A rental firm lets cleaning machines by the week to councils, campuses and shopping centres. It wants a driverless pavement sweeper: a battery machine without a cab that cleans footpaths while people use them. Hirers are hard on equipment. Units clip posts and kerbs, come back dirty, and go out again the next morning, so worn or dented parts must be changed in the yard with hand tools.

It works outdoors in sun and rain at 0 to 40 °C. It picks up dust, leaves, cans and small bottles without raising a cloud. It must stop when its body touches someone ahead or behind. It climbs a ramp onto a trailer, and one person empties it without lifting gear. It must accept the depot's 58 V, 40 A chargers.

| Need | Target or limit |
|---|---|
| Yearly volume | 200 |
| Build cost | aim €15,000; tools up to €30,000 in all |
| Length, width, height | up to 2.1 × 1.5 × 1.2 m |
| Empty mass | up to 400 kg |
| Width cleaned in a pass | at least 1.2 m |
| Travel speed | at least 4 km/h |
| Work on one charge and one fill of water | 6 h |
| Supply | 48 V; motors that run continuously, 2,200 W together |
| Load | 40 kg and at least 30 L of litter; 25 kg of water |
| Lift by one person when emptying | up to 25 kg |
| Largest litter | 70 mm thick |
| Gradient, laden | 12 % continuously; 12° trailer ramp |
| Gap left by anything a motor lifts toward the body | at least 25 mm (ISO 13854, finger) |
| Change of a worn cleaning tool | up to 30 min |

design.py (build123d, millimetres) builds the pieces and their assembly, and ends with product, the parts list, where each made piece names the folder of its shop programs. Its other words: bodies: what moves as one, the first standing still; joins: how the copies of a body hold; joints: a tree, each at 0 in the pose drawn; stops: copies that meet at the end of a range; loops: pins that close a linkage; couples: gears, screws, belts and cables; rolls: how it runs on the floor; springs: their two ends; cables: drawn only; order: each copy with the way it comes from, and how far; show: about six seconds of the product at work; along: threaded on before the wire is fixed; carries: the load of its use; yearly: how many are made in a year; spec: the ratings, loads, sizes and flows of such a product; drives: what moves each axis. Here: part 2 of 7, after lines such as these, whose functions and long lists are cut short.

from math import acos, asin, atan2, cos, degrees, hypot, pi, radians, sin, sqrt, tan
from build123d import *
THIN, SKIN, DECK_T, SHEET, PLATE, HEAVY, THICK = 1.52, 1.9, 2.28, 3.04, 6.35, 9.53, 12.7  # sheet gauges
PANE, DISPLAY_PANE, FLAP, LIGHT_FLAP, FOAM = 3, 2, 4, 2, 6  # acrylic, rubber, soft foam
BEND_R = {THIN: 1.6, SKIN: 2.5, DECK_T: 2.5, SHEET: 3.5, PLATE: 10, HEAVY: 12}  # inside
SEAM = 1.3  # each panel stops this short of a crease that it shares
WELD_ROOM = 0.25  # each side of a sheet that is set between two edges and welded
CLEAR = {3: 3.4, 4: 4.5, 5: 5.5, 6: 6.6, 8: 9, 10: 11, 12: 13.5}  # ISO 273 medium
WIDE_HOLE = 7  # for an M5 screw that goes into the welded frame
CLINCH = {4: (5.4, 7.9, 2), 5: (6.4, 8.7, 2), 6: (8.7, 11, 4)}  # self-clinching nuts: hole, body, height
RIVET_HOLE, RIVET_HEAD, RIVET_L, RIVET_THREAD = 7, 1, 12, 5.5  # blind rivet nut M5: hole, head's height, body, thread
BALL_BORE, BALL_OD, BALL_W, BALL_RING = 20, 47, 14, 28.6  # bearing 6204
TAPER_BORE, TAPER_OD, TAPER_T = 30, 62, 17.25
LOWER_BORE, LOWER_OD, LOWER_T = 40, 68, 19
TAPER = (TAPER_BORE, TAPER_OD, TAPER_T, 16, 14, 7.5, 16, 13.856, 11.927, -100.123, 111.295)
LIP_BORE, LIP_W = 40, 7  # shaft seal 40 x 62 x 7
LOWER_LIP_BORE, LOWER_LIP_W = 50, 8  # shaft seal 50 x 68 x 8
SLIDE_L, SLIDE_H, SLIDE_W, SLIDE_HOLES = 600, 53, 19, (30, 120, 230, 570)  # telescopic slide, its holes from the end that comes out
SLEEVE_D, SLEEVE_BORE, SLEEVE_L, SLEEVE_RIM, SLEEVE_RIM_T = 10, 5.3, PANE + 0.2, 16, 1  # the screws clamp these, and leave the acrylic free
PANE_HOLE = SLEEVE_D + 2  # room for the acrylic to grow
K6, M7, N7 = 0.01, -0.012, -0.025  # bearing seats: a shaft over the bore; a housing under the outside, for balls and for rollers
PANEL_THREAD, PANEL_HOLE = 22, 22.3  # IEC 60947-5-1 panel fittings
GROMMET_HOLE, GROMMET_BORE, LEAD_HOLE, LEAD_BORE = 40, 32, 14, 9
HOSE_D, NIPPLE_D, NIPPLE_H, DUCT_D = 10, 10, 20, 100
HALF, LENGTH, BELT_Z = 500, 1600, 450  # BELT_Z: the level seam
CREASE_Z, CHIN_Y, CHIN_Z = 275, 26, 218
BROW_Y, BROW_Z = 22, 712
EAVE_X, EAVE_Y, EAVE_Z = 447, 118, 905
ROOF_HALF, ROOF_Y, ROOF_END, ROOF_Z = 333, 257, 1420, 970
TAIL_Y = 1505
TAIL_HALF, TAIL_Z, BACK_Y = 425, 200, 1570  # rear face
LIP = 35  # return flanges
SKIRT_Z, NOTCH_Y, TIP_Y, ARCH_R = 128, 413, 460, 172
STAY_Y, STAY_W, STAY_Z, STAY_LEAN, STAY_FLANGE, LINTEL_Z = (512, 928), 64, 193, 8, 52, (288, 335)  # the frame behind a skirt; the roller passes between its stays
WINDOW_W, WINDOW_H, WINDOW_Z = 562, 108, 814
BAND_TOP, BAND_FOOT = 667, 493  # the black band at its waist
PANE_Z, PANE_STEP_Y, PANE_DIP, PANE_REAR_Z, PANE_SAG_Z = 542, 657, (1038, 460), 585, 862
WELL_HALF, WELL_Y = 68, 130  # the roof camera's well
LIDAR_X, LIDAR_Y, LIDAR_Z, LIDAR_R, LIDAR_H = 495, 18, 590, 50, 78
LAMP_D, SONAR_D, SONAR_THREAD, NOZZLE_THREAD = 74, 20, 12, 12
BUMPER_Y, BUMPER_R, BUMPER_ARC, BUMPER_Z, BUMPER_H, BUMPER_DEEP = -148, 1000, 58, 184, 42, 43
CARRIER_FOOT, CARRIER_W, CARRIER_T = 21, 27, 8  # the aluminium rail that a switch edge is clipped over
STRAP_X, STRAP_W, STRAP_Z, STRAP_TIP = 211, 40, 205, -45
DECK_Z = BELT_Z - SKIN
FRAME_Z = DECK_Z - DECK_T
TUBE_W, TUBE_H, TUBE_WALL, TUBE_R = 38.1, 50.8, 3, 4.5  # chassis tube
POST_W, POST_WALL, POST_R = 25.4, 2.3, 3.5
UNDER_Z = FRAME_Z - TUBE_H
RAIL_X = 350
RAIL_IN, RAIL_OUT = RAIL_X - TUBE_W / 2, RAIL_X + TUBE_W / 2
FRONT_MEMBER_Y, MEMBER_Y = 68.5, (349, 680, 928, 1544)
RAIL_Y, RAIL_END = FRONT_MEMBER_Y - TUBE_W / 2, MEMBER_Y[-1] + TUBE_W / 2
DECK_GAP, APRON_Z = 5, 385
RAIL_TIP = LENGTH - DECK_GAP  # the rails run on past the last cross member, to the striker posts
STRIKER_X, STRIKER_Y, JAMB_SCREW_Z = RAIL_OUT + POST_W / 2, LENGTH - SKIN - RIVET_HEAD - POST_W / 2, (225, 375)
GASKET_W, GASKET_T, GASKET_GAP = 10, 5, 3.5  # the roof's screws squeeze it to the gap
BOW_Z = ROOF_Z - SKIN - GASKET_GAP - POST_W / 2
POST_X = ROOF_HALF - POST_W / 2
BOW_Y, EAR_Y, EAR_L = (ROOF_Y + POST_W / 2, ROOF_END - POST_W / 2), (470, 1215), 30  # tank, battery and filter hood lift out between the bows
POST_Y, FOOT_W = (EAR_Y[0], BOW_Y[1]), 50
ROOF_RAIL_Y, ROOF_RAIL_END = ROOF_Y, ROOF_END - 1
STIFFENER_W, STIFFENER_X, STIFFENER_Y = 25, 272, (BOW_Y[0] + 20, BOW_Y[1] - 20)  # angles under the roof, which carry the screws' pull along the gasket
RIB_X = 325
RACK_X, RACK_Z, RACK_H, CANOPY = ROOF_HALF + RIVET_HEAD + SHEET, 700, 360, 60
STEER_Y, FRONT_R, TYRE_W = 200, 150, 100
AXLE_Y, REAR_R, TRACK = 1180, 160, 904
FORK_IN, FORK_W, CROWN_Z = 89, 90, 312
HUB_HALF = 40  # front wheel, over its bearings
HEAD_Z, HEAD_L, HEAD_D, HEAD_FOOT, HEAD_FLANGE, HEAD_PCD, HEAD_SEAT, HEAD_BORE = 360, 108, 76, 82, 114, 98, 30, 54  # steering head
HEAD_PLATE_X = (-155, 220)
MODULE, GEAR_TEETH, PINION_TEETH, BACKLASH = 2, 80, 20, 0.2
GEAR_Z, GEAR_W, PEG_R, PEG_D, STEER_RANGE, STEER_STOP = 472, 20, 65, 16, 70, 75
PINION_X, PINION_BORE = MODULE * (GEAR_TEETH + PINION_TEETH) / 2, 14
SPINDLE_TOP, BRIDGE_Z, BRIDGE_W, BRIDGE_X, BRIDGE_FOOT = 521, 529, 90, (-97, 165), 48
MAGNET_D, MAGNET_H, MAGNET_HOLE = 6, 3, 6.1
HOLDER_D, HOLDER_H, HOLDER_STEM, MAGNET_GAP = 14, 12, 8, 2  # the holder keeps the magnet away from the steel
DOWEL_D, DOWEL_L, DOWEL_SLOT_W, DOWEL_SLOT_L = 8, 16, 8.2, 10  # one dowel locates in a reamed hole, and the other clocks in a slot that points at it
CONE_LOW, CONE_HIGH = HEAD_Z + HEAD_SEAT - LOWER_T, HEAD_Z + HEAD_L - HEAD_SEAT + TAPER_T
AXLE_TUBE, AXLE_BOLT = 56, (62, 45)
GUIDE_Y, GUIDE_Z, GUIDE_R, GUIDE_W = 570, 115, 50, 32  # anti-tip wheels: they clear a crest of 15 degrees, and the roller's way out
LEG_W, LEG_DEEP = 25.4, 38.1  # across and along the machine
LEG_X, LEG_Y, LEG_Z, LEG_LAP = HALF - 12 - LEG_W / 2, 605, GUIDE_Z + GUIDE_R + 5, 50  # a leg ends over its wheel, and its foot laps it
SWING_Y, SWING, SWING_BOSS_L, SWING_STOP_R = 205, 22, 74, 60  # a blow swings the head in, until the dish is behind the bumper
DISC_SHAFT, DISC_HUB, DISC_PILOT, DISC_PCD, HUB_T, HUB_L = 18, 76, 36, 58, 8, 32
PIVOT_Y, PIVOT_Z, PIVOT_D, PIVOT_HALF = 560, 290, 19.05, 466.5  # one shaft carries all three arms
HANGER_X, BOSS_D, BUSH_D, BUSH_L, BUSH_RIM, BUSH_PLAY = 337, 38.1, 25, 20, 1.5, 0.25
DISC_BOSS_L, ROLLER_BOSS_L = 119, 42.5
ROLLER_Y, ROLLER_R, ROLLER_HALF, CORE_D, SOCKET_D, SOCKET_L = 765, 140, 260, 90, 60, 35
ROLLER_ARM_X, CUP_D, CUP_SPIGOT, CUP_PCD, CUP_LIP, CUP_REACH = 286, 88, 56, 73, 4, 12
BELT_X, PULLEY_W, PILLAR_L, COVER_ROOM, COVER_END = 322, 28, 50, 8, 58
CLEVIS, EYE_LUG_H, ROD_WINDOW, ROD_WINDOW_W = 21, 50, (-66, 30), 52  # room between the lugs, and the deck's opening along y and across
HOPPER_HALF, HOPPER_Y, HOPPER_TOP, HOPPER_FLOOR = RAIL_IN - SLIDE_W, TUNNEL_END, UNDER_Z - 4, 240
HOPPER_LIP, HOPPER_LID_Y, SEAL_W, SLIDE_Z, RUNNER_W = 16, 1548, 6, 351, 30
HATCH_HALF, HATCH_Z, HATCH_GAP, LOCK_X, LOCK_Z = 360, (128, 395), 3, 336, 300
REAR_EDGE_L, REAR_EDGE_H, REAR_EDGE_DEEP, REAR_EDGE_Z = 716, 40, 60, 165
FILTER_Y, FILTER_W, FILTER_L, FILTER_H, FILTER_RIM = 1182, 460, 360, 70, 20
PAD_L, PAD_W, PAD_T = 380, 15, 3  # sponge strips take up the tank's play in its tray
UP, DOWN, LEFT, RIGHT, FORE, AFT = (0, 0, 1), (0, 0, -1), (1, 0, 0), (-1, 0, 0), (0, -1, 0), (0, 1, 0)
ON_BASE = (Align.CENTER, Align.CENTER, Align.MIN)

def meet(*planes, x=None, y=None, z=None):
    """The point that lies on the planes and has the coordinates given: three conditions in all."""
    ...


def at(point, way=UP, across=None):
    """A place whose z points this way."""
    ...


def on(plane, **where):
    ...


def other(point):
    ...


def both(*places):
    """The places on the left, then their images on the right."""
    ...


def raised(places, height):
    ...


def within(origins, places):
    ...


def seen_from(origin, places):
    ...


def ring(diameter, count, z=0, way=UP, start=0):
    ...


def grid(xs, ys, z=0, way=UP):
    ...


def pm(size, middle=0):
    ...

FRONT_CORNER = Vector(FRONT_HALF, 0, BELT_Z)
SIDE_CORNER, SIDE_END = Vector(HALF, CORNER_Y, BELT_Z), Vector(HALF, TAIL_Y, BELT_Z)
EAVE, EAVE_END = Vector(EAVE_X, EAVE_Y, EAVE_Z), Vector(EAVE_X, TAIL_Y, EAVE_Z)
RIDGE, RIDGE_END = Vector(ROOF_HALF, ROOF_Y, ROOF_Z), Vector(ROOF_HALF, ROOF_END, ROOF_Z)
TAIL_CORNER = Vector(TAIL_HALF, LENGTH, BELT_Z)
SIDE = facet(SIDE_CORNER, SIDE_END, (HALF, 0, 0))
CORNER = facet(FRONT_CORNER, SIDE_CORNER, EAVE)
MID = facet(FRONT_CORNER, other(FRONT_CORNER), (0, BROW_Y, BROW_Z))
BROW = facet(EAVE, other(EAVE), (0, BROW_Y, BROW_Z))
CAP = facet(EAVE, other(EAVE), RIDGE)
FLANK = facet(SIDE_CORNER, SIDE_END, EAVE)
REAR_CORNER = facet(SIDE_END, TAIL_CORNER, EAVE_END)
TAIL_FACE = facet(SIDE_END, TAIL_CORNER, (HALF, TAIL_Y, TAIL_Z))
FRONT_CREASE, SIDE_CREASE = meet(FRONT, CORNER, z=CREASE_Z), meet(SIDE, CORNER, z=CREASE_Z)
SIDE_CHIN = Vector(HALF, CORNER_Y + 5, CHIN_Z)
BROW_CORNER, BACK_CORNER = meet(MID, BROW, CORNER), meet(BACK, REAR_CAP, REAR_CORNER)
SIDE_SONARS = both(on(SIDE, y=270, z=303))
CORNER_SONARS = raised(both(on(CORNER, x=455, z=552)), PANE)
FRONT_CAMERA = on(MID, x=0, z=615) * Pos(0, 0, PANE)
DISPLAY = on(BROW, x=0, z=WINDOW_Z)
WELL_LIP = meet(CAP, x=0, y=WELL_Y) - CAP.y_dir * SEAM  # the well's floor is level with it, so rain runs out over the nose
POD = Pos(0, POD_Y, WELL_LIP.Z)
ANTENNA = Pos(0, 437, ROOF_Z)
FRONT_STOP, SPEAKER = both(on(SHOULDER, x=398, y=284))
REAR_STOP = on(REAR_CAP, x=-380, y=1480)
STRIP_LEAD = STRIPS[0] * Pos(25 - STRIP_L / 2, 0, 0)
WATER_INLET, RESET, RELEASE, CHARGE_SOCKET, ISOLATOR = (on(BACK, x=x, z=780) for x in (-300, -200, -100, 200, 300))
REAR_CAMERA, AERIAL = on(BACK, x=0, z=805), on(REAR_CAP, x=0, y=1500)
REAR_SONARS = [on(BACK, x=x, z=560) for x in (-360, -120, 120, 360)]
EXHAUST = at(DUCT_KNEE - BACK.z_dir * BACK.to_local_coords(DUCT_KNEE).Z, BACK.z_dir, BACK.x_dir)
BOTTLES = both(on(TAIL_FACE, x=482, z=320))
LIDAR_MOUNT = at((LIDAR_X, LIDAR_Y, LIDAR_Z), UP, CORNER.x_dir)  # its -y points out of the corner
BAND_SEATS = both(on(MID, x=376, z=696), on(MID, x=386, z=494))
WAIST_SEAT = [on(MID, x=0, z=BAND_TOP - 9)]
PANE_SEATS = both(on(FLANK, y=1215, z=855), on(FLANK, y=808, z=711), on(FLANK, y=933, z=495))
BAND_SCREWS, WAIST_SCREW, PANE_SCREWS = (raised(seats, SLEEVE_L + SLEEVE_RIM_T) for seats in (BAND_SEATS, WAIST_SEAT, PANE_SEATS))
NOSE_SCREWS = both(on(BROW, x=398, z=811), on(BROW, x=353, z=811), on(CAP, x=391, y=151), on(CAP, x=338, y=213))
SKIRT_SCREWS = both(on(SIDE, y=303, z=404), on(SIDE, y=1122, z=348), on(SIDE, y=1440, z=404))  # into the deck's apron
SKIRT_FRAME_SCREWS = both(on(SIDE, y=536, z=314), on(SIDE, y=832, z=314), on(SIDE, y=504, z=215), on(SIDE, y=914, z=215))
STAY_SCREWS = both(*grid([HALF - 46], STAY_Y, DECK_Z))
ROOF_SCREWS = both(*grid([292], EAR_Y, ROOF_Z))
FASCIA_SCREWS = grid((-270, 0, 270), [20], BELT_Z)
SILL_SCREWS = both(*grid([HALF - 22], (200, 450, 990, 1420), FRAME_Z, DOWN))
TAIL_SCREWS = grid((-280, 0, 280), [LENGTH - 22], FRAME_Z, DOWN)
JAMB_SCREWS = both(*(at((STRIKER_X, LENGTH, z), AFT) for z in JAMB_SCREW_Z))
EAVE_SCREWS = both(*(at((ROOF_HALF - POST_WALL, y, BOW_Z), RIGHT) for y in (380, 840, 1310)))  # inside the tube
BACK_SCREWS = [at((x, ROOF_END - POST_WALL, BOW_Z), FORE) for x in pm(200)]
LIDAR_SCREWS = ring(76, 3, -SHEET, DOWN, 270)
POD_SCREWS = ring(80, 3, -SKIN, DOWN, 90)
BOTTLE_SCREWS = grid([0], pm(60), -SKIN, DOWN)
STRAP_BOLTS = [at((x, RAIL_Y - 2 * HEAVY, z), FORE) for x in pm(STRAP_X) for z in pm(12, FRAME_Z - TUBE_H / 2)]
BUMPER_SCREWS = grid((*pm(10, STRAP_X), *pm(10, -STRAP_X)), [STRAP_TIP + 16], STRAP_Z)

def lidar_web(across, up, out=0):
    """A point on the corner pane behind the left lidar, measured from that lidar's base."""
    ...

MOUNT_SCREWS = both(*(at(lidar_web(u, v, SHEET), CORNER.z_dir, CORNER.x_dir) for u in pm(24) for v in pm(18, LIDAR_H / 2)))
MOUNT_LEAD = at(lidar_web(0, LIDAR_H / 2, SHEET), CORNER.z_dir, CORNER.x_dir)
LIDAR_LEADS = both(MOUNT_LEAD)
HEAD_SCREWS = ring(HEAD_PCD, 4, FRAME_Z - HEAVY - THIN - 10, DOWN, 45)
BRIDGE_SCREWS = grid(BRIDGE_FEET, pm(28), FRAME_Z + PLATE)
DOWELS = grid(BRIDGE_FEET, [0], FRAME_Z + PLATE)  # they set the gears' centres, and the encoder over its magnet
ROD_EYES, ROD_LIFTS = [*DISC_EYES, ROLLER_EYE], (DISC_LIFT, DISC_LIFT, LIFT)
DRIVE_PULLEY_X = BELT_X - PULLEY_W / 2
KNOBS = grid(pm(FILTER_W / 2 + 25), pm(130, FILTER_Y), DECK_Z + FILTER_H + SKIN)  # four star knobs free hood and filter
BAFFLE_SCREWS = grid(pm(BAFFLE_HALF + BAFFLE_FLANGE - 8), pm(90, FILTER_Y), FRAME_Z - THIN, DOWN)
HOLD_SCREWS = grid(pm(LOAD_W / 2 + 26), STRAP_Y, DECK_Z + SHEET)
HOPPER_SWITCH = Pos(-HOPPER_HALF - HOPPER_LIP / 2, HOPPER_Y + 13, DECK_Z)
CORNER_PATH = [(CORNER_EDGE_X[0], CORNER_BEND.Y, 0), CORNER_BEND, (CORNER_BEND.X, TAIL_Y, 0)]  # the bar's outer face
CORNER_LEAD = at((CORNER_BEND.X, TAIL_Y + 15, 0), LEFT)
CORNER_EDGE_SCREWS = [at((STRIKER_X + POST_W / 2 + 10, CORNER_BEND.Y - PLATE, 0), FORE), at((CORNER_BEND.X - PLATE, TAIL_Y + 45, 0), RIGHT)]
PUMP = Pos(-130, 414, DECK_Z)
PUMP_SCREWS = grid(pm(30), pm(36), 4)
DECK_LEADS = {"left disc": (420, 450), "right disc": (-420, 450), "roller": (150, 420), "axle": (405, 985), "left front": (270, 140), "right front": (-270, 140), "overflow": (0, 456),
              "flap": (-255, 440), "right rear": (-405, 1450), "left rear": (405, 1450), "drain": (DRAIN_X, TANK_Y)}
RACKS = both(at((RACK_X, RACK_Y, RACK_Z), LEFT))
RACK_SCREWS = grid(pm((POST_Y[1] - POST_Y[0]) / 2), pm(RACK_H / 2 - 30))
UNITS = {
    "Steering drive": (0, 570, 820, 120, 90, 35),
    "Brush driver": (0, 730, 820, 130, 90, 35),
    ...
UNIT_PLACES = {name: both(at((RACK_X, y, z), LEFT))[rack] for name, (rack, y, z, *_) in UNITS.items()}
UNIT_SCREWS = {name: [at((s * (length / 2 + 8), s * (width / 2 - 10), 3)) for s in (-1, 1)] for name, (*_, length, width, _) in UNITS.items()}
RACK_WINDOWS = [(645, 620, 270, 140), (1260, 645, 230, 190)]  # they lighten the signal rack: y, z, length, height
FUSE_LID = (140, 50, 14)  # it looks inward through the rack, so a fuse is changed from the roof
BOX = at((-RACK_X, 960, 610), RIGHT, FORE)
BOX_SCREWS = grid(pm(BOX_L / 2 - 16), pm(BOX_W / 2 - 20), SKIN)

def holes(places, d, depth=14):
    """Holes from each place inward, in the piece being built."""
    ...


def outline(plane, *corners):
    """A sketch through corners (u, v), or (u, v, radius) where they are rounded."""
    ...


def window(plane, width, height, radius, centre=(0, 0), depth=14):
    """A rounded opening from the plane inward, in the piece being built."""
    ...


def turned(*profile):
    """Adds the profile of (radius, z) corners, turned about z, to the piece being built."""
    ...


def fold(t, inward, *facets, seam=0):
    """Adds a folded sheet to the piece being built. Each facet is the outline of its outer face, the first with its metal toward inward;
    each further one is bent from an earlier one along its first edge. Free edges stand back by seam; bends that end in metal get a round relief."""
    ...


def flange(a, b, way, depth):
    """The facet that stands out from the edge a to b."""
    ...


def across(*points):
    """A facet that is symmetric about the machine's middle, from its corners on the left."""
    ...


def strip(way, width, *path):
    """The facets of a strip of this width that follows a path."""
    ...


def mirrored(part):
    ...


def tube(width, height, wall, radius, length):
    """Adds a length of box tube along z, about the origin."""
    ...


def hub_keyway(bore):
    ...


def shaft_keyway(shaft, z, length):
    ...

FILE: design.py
def make_skirt():  # one flat sheet for either side; it comes off by its seven screws when the roller is changed
    with BuildPart() as skirt:
        edge = [(TAIL_Y, TAIL_Z), (AXLE_Y, TAIL_Z), (AXLE_Y, SKIRT_Z), (TIP_Y, SKIRT_Z), (NOTCH_Y, CHIN_Z)]
        fold(SKIN, RIGHT, [SIDE_CORNER, SIDE_END, *((HALF, y, z) for y, z in edge), SIDE_CHIN, SIDE_CREASE], seam=SEAM)
        holes([on(SIDE, y=AXLE_Y, z=REAR_R)], 2 * ARCH_R, 4)
        holes(SKIRT_SCREWS[:3] + SKIRT_FRAME_SCREWS[:4], WIDE_HOLE)
        holes(SIDE_SONARS[:1], SONAR_THREAD + 0.3)
    return skirt.part


def make_left_skirt_frame():  # two stays hang from the deck, behind its apron, and a lintel joins them
    with BuildPart() as frame:
        x, (low, high) = HALF - SKIN, LINTEL_Z
        (front, near), (far, rear) = (pm(STAY_W / 2, y) for y in STAY_Y)
        face = [(x, y, z) for y, z in ((front, high), (rear, high), (rear, STAY_Z), (far, STAY_Z), (far, low), (near, low), (near, STAY_Z), (front, STAY_Z))]
        fold(SHEET, RIGHT, face, *(facet for y in STAY_Y for facet in strip(AFT, STAY_W, (x, y, high), (x - STAY_LEAN, y, FRAME_Z), (x - STAY_LEAN - STAY_FLANGE, y, FRAME_Z))))
        holes(SKIRT_FRAME_SCREWS[:4] + STAY_SCREWS[:2], CLINCH[5][0])
    return frame.part


def make_right_skirt_frame():
    return mirrored(make_left_skirt_frame())


def make_tail():
    with BuildPart() as tail:
        jamb, head = HATCH_HALF + HATCH_GAP, HATCH_Z[1] + HATCH_GAP
        corner = flange(TAIL_CORNER, (TAIL_HALF, LENGTH, TAIL_Z), SIDE_END - TAIL_CORNER, 1)
        fold(SKIN, FORE, across(TAIL_CORNER, (TAIL_HALF, LENGTH, TAIL_Z), (jamb, LENGTH, TAIL_Z), (jamb, LENGTH, head)), corner, map(other, corner),
             flange((-380, LENGTH, BELT_Z), (380, LENGTH, BELT_Z), FORE, LIP), seam=SEAM)
        holes(TAIL_SCREWS, CLEAR[6])
        holes(JAMB_SCREWS, WIDE_HOLE)
        holes(within(BOTTLES, BOTTLE_SCREWS), CLEAR[5])
    return tail.part


def make_nose():
    with BuildPart() as nose:
        well = [meet(CAP, x=WELL_HALF - SEAM, y=y) for y in (ROOF_Y, WELL_Y)]
        corner = [FRONT_CORNER, BROW_CORNER, EAVE, SIDE_CORNER]  # the lidars stay on when a flank comes off
        ridge = flange((WELL_HALF + 12, ROOF_Y, ROOF_Z), (POST_X - 32, ROOF_Y, ROOF_Z), DOWN, 20)  # it lies on the front bow
        fold(SKIN, AFT, across(FRONT_CORNER, BROW_CORNER), corner, map(other, corner), across(BROW_CORNER, EAVE), across(EAVE, RIDGE, *well), ridge, map(other, ridge), seam=SEAM)
        window(Plane(DISPLAY), WINDOW_W, WINDOW_H, 2)
        holes(BAND_SEATS + NOSE_SCREWS, WIDE_HOLE, 6)
        holes(WAIST_SEAT, CLINCH[5][0])
        holes([FRONT_CAMERA], PANEL_HOLE)
        holes(MOUNT_SCREWS, WIDE_HOLE)
        holes(LIDAR_LEADS, LEAD_HOLE)
        holes(CORNER_SONARS, SONAR_THREAD + 0.3)
    return nose.part


def make_camera_well():
    with BuildPart() as well:
        x, foot, under = WELL_HALF + SKIN, WELL_LIP.Z - SKIN, CAP.offset(-SKIN - 0.1)
        tip, top = meet(under, x=x, z=foot + 1), meet(under, x=x, y=ROOF_Y - 6)
        wall = [Vector(x, ROOF_Y, top.Z), Vector(x, ROOF_Y, foot), Vector(x, tip.Y, foot), tip, top]
        fold(SKIN, FORE, across(*wall[:2]), wall, map(other, wall))
    return well.part


def make_well_floor():
    with BuildPart() as floor:
        half, front, rear = WELL_HALF - WELD_ROOM, (WELL_LIP - CAP.z_dir * SKIN).Y, ROOF_Y - SKIN
        extrude(outline(Plane.XY.offset(WELL_LIP.Z), (-half, front), (half, front), (half, rear, BEND_R[SKIN]), (-half, rear, BEND_R[SKIN])), amount=SKIN, dir=DOWN)
        holes(within([POD], POD_SCREWS), CLEAR[4])
        holes([POD], LEAD_HOLE)  # the camera's lead
    return floor.part


def make_left_flank():
    with BuildPart() as flank:
        foot = [meet(FLANK, end, z=DECK_Z) for end in (CORNER, REAR_CORNER)]
        fold(SKIN, RIGHT, [*foot, EAVE_END, EAVE], [EAVE, EAVE_END, RIDGE_END, RIDGE],
             flange(*(meet(FLANK, y=y, z=DECK_Z) for y in (160, 1460)), RIGHT, LIP), flange((ROOF_HALF, ROOF_Y + 15, ROOF_Z), (ROOF_HALF, ROOF_END - 15, ROOF_Z), DOWN, 30), seam=SEAM)
        holes(SILL_SCREWS[:4], CLINCH[6][0], 8)
        holes(raised(EAVE_SCREWS[:3], -POST_WALL), CLINCH[5][0], 3)
        holes(PANE_SEATS[:3], CLINCH[5][0], 6)
        holes([FRONT_STOP], PANEL_HOLE, 4)
        holes([STRIP_LEAD], 10, 4)
    return flank.part


def make_right_flank():
    return mirrored(make_left_flank())


def make_back():
    with BuildPart() as back:
        corner = [TAIL_CORNER, BACK_CORNER, EAVE_END, SIDE_END]
        fold(SKIN, FORE, across(TAIL_CORNER, BACK_CORNER), corner, map(other, corner), across(BACK_CORNER, EAVE_END, RIDGE_END),
             flange((-380, LENGTH, BELT_Z), (380, LENGTH, BELT_Z), FORE, LIP), flange((15 - ROOF_HALF, ROOF_END, ROOF_Z), (ROOF_HALF - 15, ROOF_END, ROOF_Z), DOWN, 30), seam=SEAM)
        holes([EXHAUST], DUCT_D + 8, 4)
        holes(TAIL_SCREWS, CLINCH[6][0], 8)
        holes(raised(BACK_SCREWS, -POST_WALL), CLINCH[5][0], 3)
        holes([REAR_STOP, CHARGE_SOCKET, ISOLATOR, WATER_INLET, RESET, RELEASE, REAR_CAMERA, AERIAL], PANEL_HOLE, 4)
        holes(REAR_SONARS, SONAR_THREAD + 0.3, 4)
    return back.part


def make_roof():
    with BuildPart() as roof:
        with BuildSketch(Plane.XY.offset(ROOF_Z)):
            with Locations((0, (ROOF_Y + ROOF_END) / 2)):
                RectangleRounded(2 * (ROOF_HALF - SEAM), ROOF_END - ROOF_Y - 2 * SEAM, 3)
        extrude(amount=-SKIN)
        holes(ROOF_SCREWS, WIDE_HOLE)
        holes([ANTENNA], PANEL_HOLE)
    return roof.part


def stiffener(length):  # an angle along y
    with BuildPart() as angle:
        fold(SKIN, DOWN, *strip(AFT, length, (-STIFFENER_W, 0, 0), (0, 0, 0), (0, 0, -STIFFENER_W)))
    return angle.part


def make_long_stiffener():
    return stiffener(STIFFENER_Y[1] - STIFFENER_Y[0])


def make_short_stiffener():
    return stiffener(2 * (STIFFENER_X - STIFFENER_W - 1))


def make_roof_gasket():  # it lies on the roof rails and bows
    with BuildPart() as gasket:
        with BuildSketch():
            for grow, mode in ((GASKET_W, Mode.ADD), (-GASKET_W, Mode.SUBTRACT)):
                RectangleRounded(2 * POST_X + grow, BOW_Y[1] - BOW_Y[0] + grow, 7 + grow / 2, mode=mode)
        extrude(amount=-GASKET_T)
    return gasket.part


def make_tank_pad():
    with BuildPart() as pad:
        Box(PAD_L, PAD_W, PAD_T, align=ON_BASE)
    return pad.part


def pane_point(plane, *planes, **where):
    return tuple(plane.to_local_coords(meet(plane, *planes, **where)))[:2]


def make_band():
    with BuildPart() as band:
        with BuildSketch(MID):
            with BuildLine():
                foot, top = (meet(MID, CORNER, z=z) for z in (BELT_Z + 2, BROW_Z - 3))
                lower = ThreePointArc(pane_point(MID, x=-foot.X, z=foot.Z), pane_point(MID, x=0, z=BAND_FOOT), pane_point(MID, x=foot.X, z=foot.Z))
                upper = ThreePointArc(pane_point(MID, x=-top.X + 25, z=top.Z), pane_point(MID, x=0, z=BAND_TOP), pane_point(MID, x=top.X - 25, z=top.Z))
                for end, side in enumerate((-1, 1)):
                    Polyline(lower @ end, pane_point(MID, x=side * top.X, z=top.Z), upper @ end)
            make_face()
        extrude(amount=PANE, dir=MID.z_dir)
        holes(BAND_SCREWS, PANE_HOLE)
        holes(WAIST_SCREW, SLEEVE_D + 0.2)  # this one locates it
        holes([FRONT_CAMERA], PANEL_HOLE)
    return band.part


def make_left_corner_pane():
    with BuildPart() as pane:
        extrude(outline(CORNER, pane_point(CORNER, MID, z=BELT_Z + 2), pane_point(CORNER, FLANK, z=PANE_Z), (*pane_point(CORNER, FLANK, z=EAVE_Z), 1), pane_point(CORNER, MID, BROW)), amount=PANE, dir=CORNER.z_dir)
        holes(MOUNT_SCREWS[:4], SLEEVE_D + 0.4)
        holes([MOUNT_LEAD], LEAD_HOLE)
        holes(CORNER_SONARS[:1], SONAR_THREAD + 0.3)
    return pane.part


def make_right_corner_pane():
    return mirrored(make_left_corner_pane())


def make_left_flank_pane():
    with BuildPart() as pane:
        with BuildSketch(FLANK):
            with BuildLine():
                spot = lambda y, z: pane_point(FLANK, y=y, z=z)
                upper = ThreePointArc(pane_point(FLANK, CORNER, z=EAVE_Z - 3), spot((EAVE_Y + TAIL_Y) / 2, PANE_SAG_Z), spot(TAIL_Y - 3, EAVE_Z - 3))
                lower = ThreePointArc(spot(PANE_STEP_Y, PANE_Z), spot(*PANE_DIP), spot(TAIL_Y - 3, PANE_REAR_Z))
                Polyline(upper @ 0, pane_point(FLANK, CORNER, z=PANE_Z), lower @ 0)
                Line(upper @ 1, lower @ 1)
            make_face()
        extrude(amount=PANE, dir=FLANK.z_dir)
        holes(PANE_SCREWS[:3], PANE_HOLE)
    return pane.part


def make_right_flank_pane():
    return mirrored(make_left_flank_pane())


def make_display_pane():
    with BuildPart() as pane:
        with BuildSketch():
            RectangleRounded(WINDOW_W + 24, WINDOW_H + 14, 4)
        extrude(amount=-DISPLAY_PANE)
    return pane.part


def make_lidar_bracket():
    with BuildPart() as bracket:
        local = Plane(LIDAR_MOUNT).to_local_coords
        low, high = ([local(lidar_web(u, z)) for u in pm(LIDAR_R)] for z in (-SHEET, LIDAR_H + 1 + SHEET))
        fold(SHEET, FORE, low + high[::-1], flange(*low, FORE, low[0].Y + LIDAR_R + 2))
        with BuildSketch():
            Rectangle(3 * LIDAR_R, 2 * LIDAR_R, align=(Align.CENTER, Align.MAX))
            Circle(LIDAR_R, mode=Mode.SUBTRACT)
        extrude(amount=2 * LIDAR_H, both=True, mode=Mode.SUBTRACT)
        holes(seen_from(LIDAR_MOUNT, MOUNT_SCREWS[:4]), CLEAR[5], 5)
        holes(seen_from(LIDAR_MOUNT, [MOUNT_LEAD]), LEAD_HOLE, 5)
        holes(LIDAR_SCREWS, CLEAR[4], 5)
    return bracket.part


def make_lidar_cap():  # welded on: one piece would be too deep for the brake
    with BuildPart() as cap:
        with BuildSketch(Plane.XY.offset(LIDAR_H + 1)):
            Circle(LIDAR_R)
            Rectangle(2 * LIDAR_R, Plane(LIDAR_MOUNT).to_local_coords(lidar_web(0, LIDAR_H + 1, SHEET)).Y, align=(Align.CENTER, Align.MIN))
        extrude(amount=SHEET)
    return cap.part


EDGE_LEAD_D, EDGE_LEAD_X = 8, 150
EDGE_LEAD = Pos(0, BUMPER_R, -4) * Rot(0, 0, -degrees(asin(EDGE_LEAD_X / BUMPER_R))) * at((0, -BUMPER_R, 0), AFT)
EDGE_ANGLES = range(-25, 26, 10)
EDGE_SCREWS = [Pos(0, BUMPER_R, 0) * Rot(0, 0, angle) * at((0, -BUMPER_R, 0), AFT) for angle in EDGE_ANGLES]  # from behind
CARRIER = [(-CARRIER_FOOT / 2, 0), (CARRIER_FOOT / 2, 0), (CARRIER_W / 2, CARRIER_T), (-CARRIER_W / 2, CARRIER_T)]


def bumper_section(*corners):
    """Adds a section (out of the bar's back, up), swept along the bumper's arc. The origin is the middle of the bar's back."""
    start = Plane((0, BUMPER_R, 0), x_dir=(-sin(radians(BUMPER_ARC / 2)), -cos(radians(BUMPER_ARC / 2)), 0), z_dir=(-cos(radians(BUMPER_ARC / 2)), sin(radians(BUMPER_ARC / 2)), 0))
    revolve(outline(start, *((BUMPER_R + c[0], *c[1:]) for c in corners)), Axis((0, BUMPER_R, 0), UP), BUMPER_ARC)


def make_bumper_bar():
    with BuildPart() as bar:
        low, high = pm(BUMPER_H / 2 - 1)
        bumper_section((0, low), (HEAVY, low), (HEAVY, high), (0, high))
        holes([EDGE_LEAD], EDGE_LEAD_D)  # the switch edge's lead
        holes(EDGE_SCREWS, WIDE_HOLE)
    return bar.part


def make_edge_carrier():
    with BuildPart() as carrier:
        bumper_section(*((HEAVY + out, up) for up, out in CARRIER[::-1]))
        holes(EDGE_SCREWS, 5, HEAVY + CARRIER_T + 1)
        holes([EDGE_LEAD], EDGE_LEAD_D, HEAVY + CARRIER_T + 1)
    return carrier.part


def make_switch_edge():
    with BuildPart() as edge:
        low, high = pm(BUMPER_H / 2)
        bumper_section((HEAVY, low), (BUMPER_DEEP, low + 2, 9), (BUMPER_DEEP, 3, 12), (HEAVY + 8, high, 10), (HEAVY, high), *((HEAVY + out, up) for up, out in CARRIER[1:] + CARRIER[:1]))
    return edge.part


def make_left_bumper_tab():
    with BuildPart() as tab:
        with BuildSketch(Plane.XY.offset(STRAP_Z - HEAVY)):
            with Locations((STRAP_X, STRAP_TIP + 32)):
                Rectangle(STRAP_W, 150, align=(Align.CENTER, Align.MAX))
            with Locations((0, BUMPER_Y + BUMPER_R)):
                Circle(BUMPER_R, mode=Mode.INTERSECT)
        extrude(amount=-HEAVY)
        holes(BUMPER_SCREWS[:2], 6, 20)  # M6
    return tab.part


def make_right_bumper_tab():
    return mirrored(make_left_bumper_tab())


def make_bumper_strap():
    with BuildPart() as strap:
        y, z = RAIL_Y - HEAVY, STRAP_Z - HEAVY
        fold(HEAVY, FORE, *strip(LEFT, STRAP_W, (0, y, FRAME_Z - 1), (0, y, z), (0, STRAP_TIP, z)))
        holes(seen_from(Pos(STRAP_X, 0, 0), STRAP_BOLTS[2:]), CLEAR[8])
        holes(seen_from(Pos(STRAP_X, 0, 0), BUMPER_SCREWS[:2]), CLEAR[6])
    return strap.part


def make_strap_gusset():  # it bears under the front member
    with BuildPart() as gusset:
        y, foot = RAIL_Y - HEAVY, STRAP_Z + BEND_R[HEAVY] + 2
        extrude(outline(Plane.YZ, (y, foot), (y + 10, foot), (RAIL_Y + TUBE_W - TUBE_R, UNDER_Z - 15), (RAIL_Y + TUBE_W - TUBE_R, UNDER_Z), (y, UNDER_Z)), amount=PLATE / 2, both=True)
    return gusset.part


# ---------------------------------------------------------------- chassis and upper frame
RAILS = [at((x, (RAIL_Y + RAIL_TIP) / 2, FRAME_Z - TUBE_H / 2), AFT) for x in (RAIL_X, -RAIL_X)]
FRONT_MEMBER, *MEMBERS = (at((0, y, FRAME_Z - TUBE_H / 2), LEFT) for y in (FRONT_MEMBER_Y, *MEMBER_Y))
POST_L = BOW_Z - POST_W / 2 - DECK_Z - SHEET
POSTS = [at((side * POST_X, y, DECK_Z + SHEET + POST_L / 2), UP, (side, 0, 0)) for side in (1, -1) for y in POST_Y]
ROOF_RAILS = [at((side * POST_X, (ROOF_RAIL_Y + ROOF_RAIL_END) / 2, BOW_Z), AFT, (side, 0, 0)) for side in (1, -1)]
BOWS = [at((0, y, BOW_Z), LEFT) for y in BOW_Y]
EARS = both(*(at((ROOF_HALF - POST_W - EAR_L / 2, y, BOW_Z + GASKET_GAP - RIVET_HEAD), LEFT) for y in EAR_Y))  # the roof stops on their rivet nuts' heads
ROOF_NUTS, RACK_NUTS = raised(ROOF_SCREWS, -SKIN - RIVET_HEAD), raised(within(RACKS, RACK_SCREWS), -SHEET - RIVET_HEAD)
STRIKER_L = FRAME_Z - TUBE_R - REAR_EDGE_Z + REAR_EDGE_H / 2
STRIKERS = grid((STRIKER_X, -STRIKER_X), [STRIKER_Y], FRAME_Z - TUBE_R - STRIKER_L / 2)
JAMB_NUTS = raised(JAMB_SCREWS, -SKIN - RIVET_HEAD)
STRAP_PADS = [at((x, RAIL_Y, FRAME_Z - TUBE_H / 2), FORE) for x in pm(STRAP_X)]
LEG_L = FRAME_Z - LEG_Z
LEGS = [Pos(x, LEG_Y, LEG_Z + LEG_L / 2) for x in (LEG_X, -LEG_X)]
LEG_FEET = grid(pm(LEG_X - LEG_W / 2 - HEAVY / 2)[::-1], [GUIDE_Y], GUIDE_Z)
OUTRIGGER_L = LEG_X - LEG_W / 2 - RAIL_OUT
OUTRIGGERS = [at((x, LEG_Y, UNDER_Z + TUBE_R + LEG_W / 2), LEFT, UP) for x in pm(RAIL_OUT + OUTRIGGER_L / 2)[::-1]]


def make_rail():
    with BuildPart() as rail:
        tube(TUBE_W, TUBE_H, TUBE_WALL, TUBE_R, RAIL_TIP - RAIL_Y)
    return rail.part


def make_front_member():
    with BuildPart() as member:
        tube(TUBE_W, TUBE_H, TUBE_WALL, TUBE_R, 2 * RAIL_IN)
        holes(seen_from(FRONT_MEMBER, raised(STRAP_BOLTS, -2 * HEAVY)), CLEAR[8], 5)  # room for the bolts' tips
    return member.part


def make_strap_pad():
    with BuildPart() as pad:
        with BuildSketch():
            RectangleRounded(STRAP_W + 10, TUBE_H - 2 * TUBE_R, 3)
        extrude(amount=HEAVY)
        holes(seen_from(STRAP_PADS[0], raised(STRAP_BOLTS[:2], -HEAVY)), 8)  # M8
    return pad.part


def make_cross_member():
    with BuildPart() as member:
        tube(TUBE_W, TUBE_H, TUBE_WALL, TUBE_R, 2 * RAIL_IN)
        holes([at((0, -TUBE_H / 2, 0), FORE)], 6, 5)  # vents the tube in welding
    return member.part


DECK_NUTS = [at((p.position.X, p.position.Y, FRAME_Z), DOWN) for p in FASCIA_SCREWS + HOLD_SCREWS + KNOBS]

def make_deck():
    with BuildPart() as deck:
        x, inside = HALF - SKIN, lambda plane: plane.offset(-DECK_GAP)
        front, rear = meet(inside(CORNER), x=x, z=DECK_Z), meet(inside(TAIL_FACE), x=x, z=DECK_Z)
        y = SKIRT_SCREWS[1].position.Y
        apron = [front, rear, *(Vector(x, *p) for p in ((rear.Y, APRON_Z), (y + 45, APRON_Z), (y + 20, APRON_Z - 50), (y - 20, APRON_Z - 50), (y - 45, APRON_Z), (front.Y + 10, APRON_Z)))]
        fold(DECK_T, DOWN, across(meet(inside(CORNER), y=DECK_GAP, z=DECK_Z), front, rear, meet(inside(TAIL_FACE), y=LENGTH - DECK_GAP, z=DECK_Z)), apron, map(other, apron))
        top = Plane.XY.offset(DECK_Z)
        window(top, HEAD_PLATE_X[1] - HEAD_PLATE_X[0] - 10, MEMBER_Y[0] - FRONT_MEMBER_Y - TUBE_W - 16, 12, (sum(HEAD_PLATE_X) / 2, (FRONT_MEMBER_Y + MEMBER_Y[0]) / 2))
        window(top, FILTER_W - 2 * FILTER_RIM, FILTER_L - 2 * FILTER_RIM, 12, (0, FILTER_Y))
        for eye in ROD_EYES:
            window(top, ROD_WINDOW_W, ROD_WINDOW[1] - ROD_WINDOW[0], 10, (eye.X, eye.Y + sum(ROD_WINDOW) / 2))
        holes([Pos(*p, DECK_Z) for p in DECK_LEADS.values()], GROMMET_HOLE)
        holes(SILL_SCREWS + TAIL_SCREWS, CLEAR[6])
        holes(STAY_SCREWS, WIDE_HOLE)
        holes(DECK_NUTS, CLINCH[6][0], 5)
        holes([HOPPER_SWITCH], SONAR_THREAD + 0.3)
        holes(SKIRT_SCREWS + within([PUMP], PUMP_SCREWS) + BAFFLE_SCREWS, CLINCH[5][0])
    return deck.part


def make_head_plate():
    with BuildPart() as plate:
        with BuildSketch(Plane.XY.offset(FRAME_Z)):
            with Locations((sum(HEAD_PLATE_X) / 2, (FRONT_MEMBER_Y + MEMBER_Y[0]) / 2 - STEER_Y)):
                Rectangle(HEAD_PLATE_X[1] - HEAD_PLATE_X[0], MEMBER_Y[0] - FRONT_MEMBER_Y - TUBE_W)
            Circle(HEAD_D / 2 + 0.1, mode=Mode.SUBTRACT)
            SlotArc(CenterArc((0, 0), PEG_R, 90 - STEER_STOP, 2 * STEER_STOP, mode=Mode.PRIVATE), PEG_D + 1, mode=Mode.SUBTRACT)  # its ends are the steering stops
        extrude(amount=-HEAVY)
        holes(raised(HEAD_SCREWS, -10 - THIN) + raised(BRIDGE_SCREWS, -PLATE), 8)  # M8
        holes(raised(DOWELS, -PLATE), DOWEL_D - 0.03)  # reamed
    return plate.part


def make_slot_cover():  # keeps the wheel's spray out of the stop slot
    with BuildPart() as cover:
        with BuildSketch():
            Circle(PEG_R + PEG_D)
            Circle(HEAD_D / 2 + 0.3, mode=Mode.SUBTRACT)
        extrude(amount=-THIN)
        holes(ring(HEAD_PCD, 4, start=45), CLEAR[8])
    return cover.part


def make_axle_hanger():
    with BuildPart() as hanger:
        foot, half, jaw = -AXLE_BOLT[1] - 18, AXLE_BOLT[0] + 18, AXLE_TUBE / 2 + 0.5
        top = FRAME_Z - REAR_R
        extrude(outline(Plane.YZ, (-half, foot, 10), (half, foot, 10), (half, AXLE_BOLT[1]), (half + 40, top - 70), (half + 40, top), (-half - 40, top), (-half - 40, top - 70), (-half, AXLE_BOLT[1])), amount=PLATE / 2, both=True)
        with BuildSketch(Plane.YZ):
            SlotCenterPoint((0, foot), (0, 0), 2 * jaw)
            with Locations((0, 140)):
                Circle(50)
        extrude(amount=PLATE, both=True, mode=Mode.SUBTRACT)
        holes([at((PLATE, y, z), LEFT) for y in pm(AXLE_BOLT[0]) for z in pm(AXLE_BOLT[1])], CLEAR[8])
    return hanger.part


def make_pivot_hanger():
    with BuildPart() as hanger:
        top = UNDER_Z - PIVOT_Z
        extrude(outline(Plane.YZ, (-22, -24, 18), (22, -24, 18), (55, top), (-55, top)), amount=PLATE / 2, both=True)
        holes([at((PLATE, 0, 0), LEFT)], PIVOT_D + 0.45)
        holes([at((PLATE, 0, top - 42), LEFT)], 50)
    return hanger.part


def make_runner():  # an angle under the rail, which carries a slide; both sets of holes, so that it fits either side
    with BuildPart() as runner:
        fold(SHEET, DOWN, *strip(AFT, RAIL_END - HOPPER_Y, (RAIL_IN + RUNNER_W, 0, UNDER_Z), (RAIL_IN, 0, UNDER_Z), (RAIL_IN, 0, SLIDE_Z - SLIDE_H / 2)))
        holes([at((RAIL_IN, side * ((RAIL_END - HOPPER_Y) / 2 - back), SLIDE_Z), RIGHT) for side in (-1, 1) for back in SLIDE_HOLES], CLEAR[5], 4)
    return runner.part


def make_leg():
    with BuildPart() as leg:
        tube(LEG_W, LEG_DEEP, TUBE_WALL, TUBE_R, LEG_L)
    return leg.part


def make_leg_foot():  # drawn about the wheel's bolt
    with BuildPart() as foot:
        (front, rear), knee = pm(LEG_DEEP / 2 - TUBE_R, LEG_Y - GUIDE_Y), LEG_Z - GUIDE_Z
        extrude(outline(Plane.YZ, (-18, -18, 16), (20, -18, 16), (rear, knee - 15, 20), (rear, knee + LEG_LAP, 3), (front, knee + LEG_LAP, 3), (front, knee + 20, 20), (-18, 10, 16)), amount=HEAVY / 2, both=True)
        holes([at((HEAVY / 2, 0, 0), LEFT)], 8)  # M8
    return foot.part


def make_outrigger():  # ties a leg to the rail
    with BuildPart() as outrigger:
        tube(LEG_W, LEG_DEEP, TUBE_WALL, TUBE_R, OUTRIGGER_L)
        holes([at((-LEG_W / 2, 0, 0), RIGHT)], 6, 5)  # vents the tube in welding
    return outrigger.part


def make_post():
    with BuildPart() as post:
        tube(POST_W, POST_W, POST_WALL, POST_R, POST_L)
        holes(seen_from(POSTS[0], RACK_NUTS[:2]), RIVET_HOLE, 4)
    return post.part


def make_post_foot():  # leads a post's load across the thin deck to the rail
    with BuildPart() as foot:
        with BuildSketch():
            RectangleRounded(FOOT_W, FOOT_W, 5)
        extrude(amount=-SHEET)
    return foot.part


def make_striker_post():  # a lock's cam hooks in front of it, and its round corner leads the cam in; it carries the tail's jamb and a corner bar
    with BuildPart() as post:
        tube(POST_W, POST_W, POST_WALL, POST_R, STRIKER_L)
        holes(seen_from(STRIKERS[0], JAMB_NUTS[:2]), RIVET_HOLE, 4)
    return post.part


def make_corner_bar():  # backs a corner's switch edge; turned over for the right side
    with BuildPart() as bar:
        fold(PLATE, FORE, *strip(UP, REAR_EDGE_H - 2, *CORNER_PATH))
        holes([CORNER_LEAD], EDGE_LEAD_D)
        holes(CORNER_EDGE_SCREWS, WIDE_HOLE)
    return bar.part


ACCESS_D = 11


def wall_screws(places):
    """Holes for screws that clamp one wall of a tube, and go in through the other."""
    holes(places, CLEAR[5], 4)
    holes(raised(places, POST_W - POST_WALL), ACCESS_D, 4)


def make_roof_rail():
    with BuildPart() as rail:
        tube(POST_W, POST_W, POST_WALL, POST_R, ROOF_RAIL_END - ROOF_RAIL_Y)
        wall_screws(seen_from(ROOF_RAILS[0], EAVE_SCREWS[:3]))
    return rail.part


def make_bow():
    with BuildPart() as bow:
        tube(POST_W, POST_W, POST_WALL, POST_R, 2 * POST_X - POST_W)
        holes([at((0, -POST_W / 2, 0), FORE)], 6, 4)  # vents the tube in welding
    return bow.part


def make_roof_ear():
    with BuildPart() as ear:
        tube(POST_W, POST_W, POST_WALL, POST_R, EAR_L)
        holes(seen_from(EARS[0], ROOF_NUTS[:1]), RIVET_HOLE, 4)
    return ear.part


def make_rear_bow():
    with BuildPart() as bow:
        tube(POST_W, POST_W, POST_WALL, POST_R, 2 * POST_X - POST_W)
        wall_screws(seen_from(BOWS[1], BACK_SCREWS))
    return bow.part


def make_left_rib():
    with BuildPart() as rib:
        mid, brow, cap, corner = (plane.offset(-SKIN) for plane in (MID, BROW, CAP, CORNER))
        foot = [meet(mid, x=RIB_X, z=DECK_Z), meet(mid, corner, z=DECK_Z)]
        knee = [meet(mid, brow, x=RIB_X), meet(mid, brow, corner)]
        eave = [meet(brow, cap, x=x) for x in (RIB_X, EAVE_X - 12)]
        ridge = [meet(cap, x=x, y=ROOF_RAIL_Y) for x in (POST_X - 26, POST_X + 9)]
        ear = [meet(mid, corner, z=z) for z in pm(34, LIDAR_Z + LIDAR_H / 2)]
        fold(SHEET, AFT, foot + knee[::-1], knee + eave[::-1], eave + ridge[::-1], flange(*ridge, DOWN, 36), flange(*foot, AFT, LIP), flange(*ear, CORNER.x_dir, 100), seam=SEAM)
        holes(BAND_SEATS[:2] + NOSE_SCREWS[:4] + MOUNT_SCREWS[:4], 5, 12)  # M5
        holes([MOUNT_LEAD], LEAD_HOLE)
    return rib.part


def make_right_rib():
    return mirrored(make_left_rib())


def make_display_frame():
    with BuildPart() as frame:
        with BuildSketch():
            RectangleRounded(2 * RIB_X + 30, WINDOW_H + 48, 6)
            RectangleRounded(WINDOW_W + 4, WINDOW_H + 4, 2, mode=Mode.SUBTRACT)
        extrude(amount=-SHEET)
        holes(grid(pm(250), pm(68)), 4)  # M4
    return frame.part


def make_power_rack():
    return rack(0)


def make_signal_rack():
    return rack(1)


def rack(side):
    with BuildPart() as plate:
        length = POST_Y[1] - POST_Y[0] + POST_W
        fold(SHEET, DOWN, *strip(LEFT, length, (0, -RACK_H / 2, 0), (0, RACK_H / 2, 0), (0, RACK_H / 2, CANOPY)))  # the canopy stiffens it
        holes(RACK_SCREWS, WIDE_HOLE)
        if side == 0:
            window(Plane(RACKS[0].inverse() * UNIT_PLACES["Fuse box"]), FUSE_LID[0] + 4, FUSE_LID[1] + 4, 2)
        else:
            for y, z, length, height in RACK_WINDOWS:
                window(Plane(RACKS[1].inverse() * at((-RACK_X, y, z), RIGHT)), length, height, 15)
        holes(seen_from(RACKS[side], [UNIT_PLACES[name] * p for name in UNITS if UNITS[name][0] == side for p in UNIT_SCREWS[name]] + within([BOX] * side, BOX_SCREWS)), CLINCH[4][0])
    return plate.part


# ---------------------------------------------------------------- turned pieces: (radius, z) corners
def chamfered(profile, size=0.8):
    """The profile with a chamfer on each square outside corner off the axis."""
    out = []
    for p, v, q in zip(profile[-1:] + profile, profile, profile[1:] + profile[:1]):
        e, f = (Vector(b) - Vector(a) for a, b in ((p, v), (v, q)))
        wide = min(e.length, f.length) > size
        e, f = e.normalized(), f.normalized()
        out += [(v[0] - e.X * size, v[1] - e.Y * size), (v[0] + f.X * size, v[1] + f.Y * size)] if v[0] and wide and e.cross(f).Z > 0.99 else [v]
    return out


def stepped(outside, bores=()):
    """A profile from z = 0 up: outside and bores list (diameter, the z at which it ends)."""
    side = lambda steps: [(d / 2, z) for (d, top), (_, foot) in zip(steps, [(0, 0), *steps]) for z in (foot, top)]
    return side(outside) + side(bores or [(0, outside[-1][1])])[::-1]


FLANGE_Z = FRAME_Z - HEAVY - THIN - HEAD_Z
HEAD = chamfered(stepped([(HEAD_FOOT, FLANGE_Z - 10), (HEAD_FLANGE, FLANGE_Z), (HEAD_D, HEAD_L)], [(LOWER_OD + N7, HEAD_SEAT), (HEAD_BORE, HEAD_L - HEAD_SEAT), (TAPER_OD + N7, HEAD_L)]))
SPINDLE_NUT_Z = GEAR_Z + GEAR_W - 4 - CROWN_Z  # the nut keeps thread in hand to preload the bearings
SPINDLE_FILLET, SPINDLE_RELIEF, SPINDLE_RAMP = 0.8, 39.5, 3
PRELOAD_L = 6  # faced to suit, so that the tight nut preloads the bearings by 0.05
UPPER_SHOULDER = CONE_HIGH - TAPER[3] - PRELOAD_L
# The lower cone is pressed on over a relief; the upper one slides, and the nut clamps it against the spacer
SPINDLE = chamfered(stepped([(LOWER_BORE - 0.1, THICK), (LOWER_LIP_BORE, CONE_LOW - CROWN_Z), (LOWER_BORE + K6, CONE_LOW + LOWER_T + 1 - CROWN_Z), (SPINDLE_RELIEF, UPPER_SHOULDER - CROWN_Z),
                             (TAPER_BORE - 0.02, SPINDLE_NUT_Z), (20, SPINDLE_TOP - CROWN_Z)]))
SPINDLE = [(r, z + SPINDLE_RAMP * (2 * r == SPINDLE_RELIEF and z < CONE_LOW + 2 * LOWER_T - CROWN_Z)) for r, z in SPINDLE]  # a ramp leads the cone onto its seat
MAGNET_HOLDER = chamfered(stepped([(HOLDER_STEM - 0.05, HOLDER_STEM - 1), (HOLDER_D, HOLDER_STEM - 1 + HOLDER_H)]), 0.4)
PRELOAD_SPACER = chamfered(stepped([(38, PRELOAD_L)], [(TAPER_BORE + 0.4, PRELOAD_L)]))
GEAR_HUB = GEAR_Z - CONE_HIGH
GEAR = chamfered(stepped([(LIP_BORE, GEAR_HUB), (MODULE * (GEAR_TEETH + 2), GEAR_HUB + GEAR_W)], [(TAPER_BORE + 3 * K6, GEAR_HUB + GEAR_W)]), 0.4)
PINION_W, PINION_L = GEAR_W + 4, 36
PINION = chamfered(stepped([(MODULE * (PINION_TEETH + 2), PINION_W), (28, PINION_L)], [(PINION_BORE, PINION_L)]), 0.4)
AXLE_SHOULDER = HUB_HALF - BALL_W
AXLE_COLLAR, COLLAR_BREAK = 28, 0.3  # collar and spacers take the bolts' preload on the inner rings' whole faces; a 6204 asks for 25.6 or more
FRONT_AXLE = chamfered(stepped([(BALL_BORE - 0.01, FORK_IN - AXLE_SHOULDER - 0.5), (AXLE_COLLAR, FORK_IN + AXLE_SHOULDER - 0.5), (BALL_BORE - 0.01, 2 * FORK_IN - 1)]), COLLAR_BREAK)
AXLE_SPACER = chamfered(stepped([(AXLE_COLLAR, FORK_IN - HUB_HALF)], [(BALL_BORE + 0.2, FORK_IN - HUB_HALF)]), COLLAR_BREAK)
DISC_BOSS, ROLLER_BOSS, HEAD_BOSS = (chamfered(stepped([(BOSS_D - 1, length)], [(BUSH_D, length)])) for length in (DISC_BOSS_L, ROLLER_BOSS_L, SWING_BOSS_L))
BUSH = chamfered(stepped([(BUSH_D + 0.08, BUSH_L), (BOSS_D - 5, BUSH_L + BUSH_RIM)], [(PIVOT_D + BUSH_PLAY, BUSH_L + BUSH_RIM)]), 0.4)
BRUSH_HUB = chamfered(stepped([(DISC_PILOT - 0.2, HUB_L - HUB_T), (DISC_HUB, HUB_L)], [(DISC_SHAFT, HUB_L)]))
DRIVE_CUP, IDLER_CUP = (chamfered(stepped([(CUP_SPIGOT - 0.35, spigot), (CUP_D, spigot + 6), (CUP_SPIGOT, seat + CUP_LIP)], [(BALL_OD + M7, seat), (38, seat + CUP_LIP)]))
                        for spigot, seat in ((CUP_REACH + PLATE, 2 * BALL_W), (PLATE, BALL_W)))  # two bearings take the belt's overhung pull
STUB_X, STUB_HEAD, STUB_NECK = ROLLER_HALF - SOCKET_L, SOCKET_L + 6, 26
DRIVE_STUB = chamfered(stepped([(SOCKET_D - 0.3, STUB_HEAD), (STUB_NECK, ROLLER_ARM_X - CUP_REACH - STUB_X), (BALL_BORE + K6, BELT_X + PULLEY_W / 2 - 1 - STUB_X)]))
IDLER_STUB = chamfered(stepped([(SOCKET_D - 0.3, STUB_HEAD), (STUB_NECK, ROLLER_ARM_X + PLATE - STUB_X), (BALL_BORE + K6, ROLLER_ARM_X + PLATE + BALL_W - 1 - STUB_X)]))
PULLEY_SPACER_L = DRIVE_PULLEY_X - ROLLER_ARM_X + CUP_REACH - 2 * BALL_W
PULLEY_SPACER = chamfered(stepped([(STUB_NECK, PULLEY_SPACER_L)], [(BALL_BORE + 0.2, PULLEY_SPACER_L)]), 0.4)
DOG_Z, DOG_D, DOG_L = SOCKET_L - 10, 8, 80  # the cross pin that drives the roller's core
GEAR_KEY_Z, GEAR_KEY_L = (CONE_HIGH - CROWN_Z + SPINDLE_NUT_Z) / 2, 25
PULLEY_KEY_Z, KEY_L = BELT_X - STUB_X - 1, 20
END_TAP = 20  # depth of thread in a shaft's end


def make_steering_head():
    with BuildPart() as head:
        turned(*HEAD)
        holes(seen_from(Pos(0, 0, HEAD_Z), HEAD_SCREWS), CLEAR[8], 11)
    return head.part


def make_spindle():
    with BuildPart() as spindle:
        turned(*SPINDLE)  # its top is M20
        seats = (LOWER_BORE + K6, CONE_LOW), (TAPER_BORE - 0.02, UPPER_SHOULDER)
        fillet([e for e in spindle.edges().filter_by(GeomType.CIRCLE) if any(abs(2 * e.radius - d) + abs(e.arc_center.Z + CROWN_Z - z) < 1e-3 for d, z in seats)], SPINDLE_FILLET)
        shaft_keyway(TAPER_BORE, GEAR_KEY_Z, GEAR_KEY_L)
        holes([Pos(0, 0, SPINDLE_TOP - CROWN_Z)], HOLDER_STEM, HOLDER_STEM)
    return spindle.part


def make_preload_spacer():
    with BuildPart() as spacer:
        turned(*PRELOAD_SPACER)
    return spacer.part


def make_magnet_holder():
    with BuildPart() as holder:
        turned(*MAGNET_HOLDER)
        holes([Pos(0, 0, HOLDER_STEM - 1 + HOLDER_H)], MAGNET_HOLE, MAGNET_H)
    return holder.part


def tooth_gaps(teeth, z, width):
    """Cuts involute teeth into the blank being built; a tooth stands on +x."""
    pitch = MODULE * teeth / 2
    base, root = pitch * cos(radians(20)), pitch - 1.25 * MODULE
    involute = lambda r: tan(acos(min(base / r, 1))) - acos(min(base / r, 1))
    half = lambda r: pi / (2 * teeth) + BACKLASH / (2 * pitch) - involute(pitch) + involute(r)
    spot = lambda r, side: (r * cos(half(r)), side * r * sin(half(r)))
    start, tip = max(base, root), pitch + MODULE + 0.6
    with BuildSketch() as gap:
        with BuildLine():
            flanks = [ThreePointArc(spot(start, side), spot((start + tip) / 2, side), spot(tip, side)) for side in (-1, 1)]
            Line(flanks[0] @ 1, flanks[1] @ 1)
            Polyline(flanks[0] @ 0, *([spot(root, -1), spot(root, 1)] if root < base else []), flanks[1] @ 0)
        make_face()
    with BuildSketch(Plane.XY.offset(z)) as gaps:
        with PolarLocations(0, teeth, 180 / teeth):
            add(gap.sketch)
    extrude(gaps.sketch, amount=width, dir=UP, mode=Mode.SUBTRACT)


def make_steering_gear():
    with BuildPart() as gear:
        turned(*GEAR)
        tooth_gaps(GEAR_TEETH, GEAR_HUB, GEAR_W)
        hub_keyway(TAPER_BORE)
        holes([Pos(0, PEG_R, GEAR_HUB + GEAR_W)], PEG_D, GEAR_W + 1)  # reamed for the stop peg
    return gear.part


def make_pinion():
    with BuildPart() as pinion:
        turned(*PINION)
        tooth_gaps(PINION_TEETH, 0, PINION_W)
        hub_keyway(PINION_BORE)
    return pinion.part


def dowel_seats(slot, hole):
    """A slot along x and a reamed hole, in the plate being built."""
    with BuildSketch(Plane(slot)) as sketch:
        SlotOverall(DOWEL_SLOT_L, DOWEL_SLOT_W)
    extrude(sketch.sketch, amount=-PLATE, mode=Mode.SUBTRACT)
    holes([hole], DOWEL_D + 0.03)
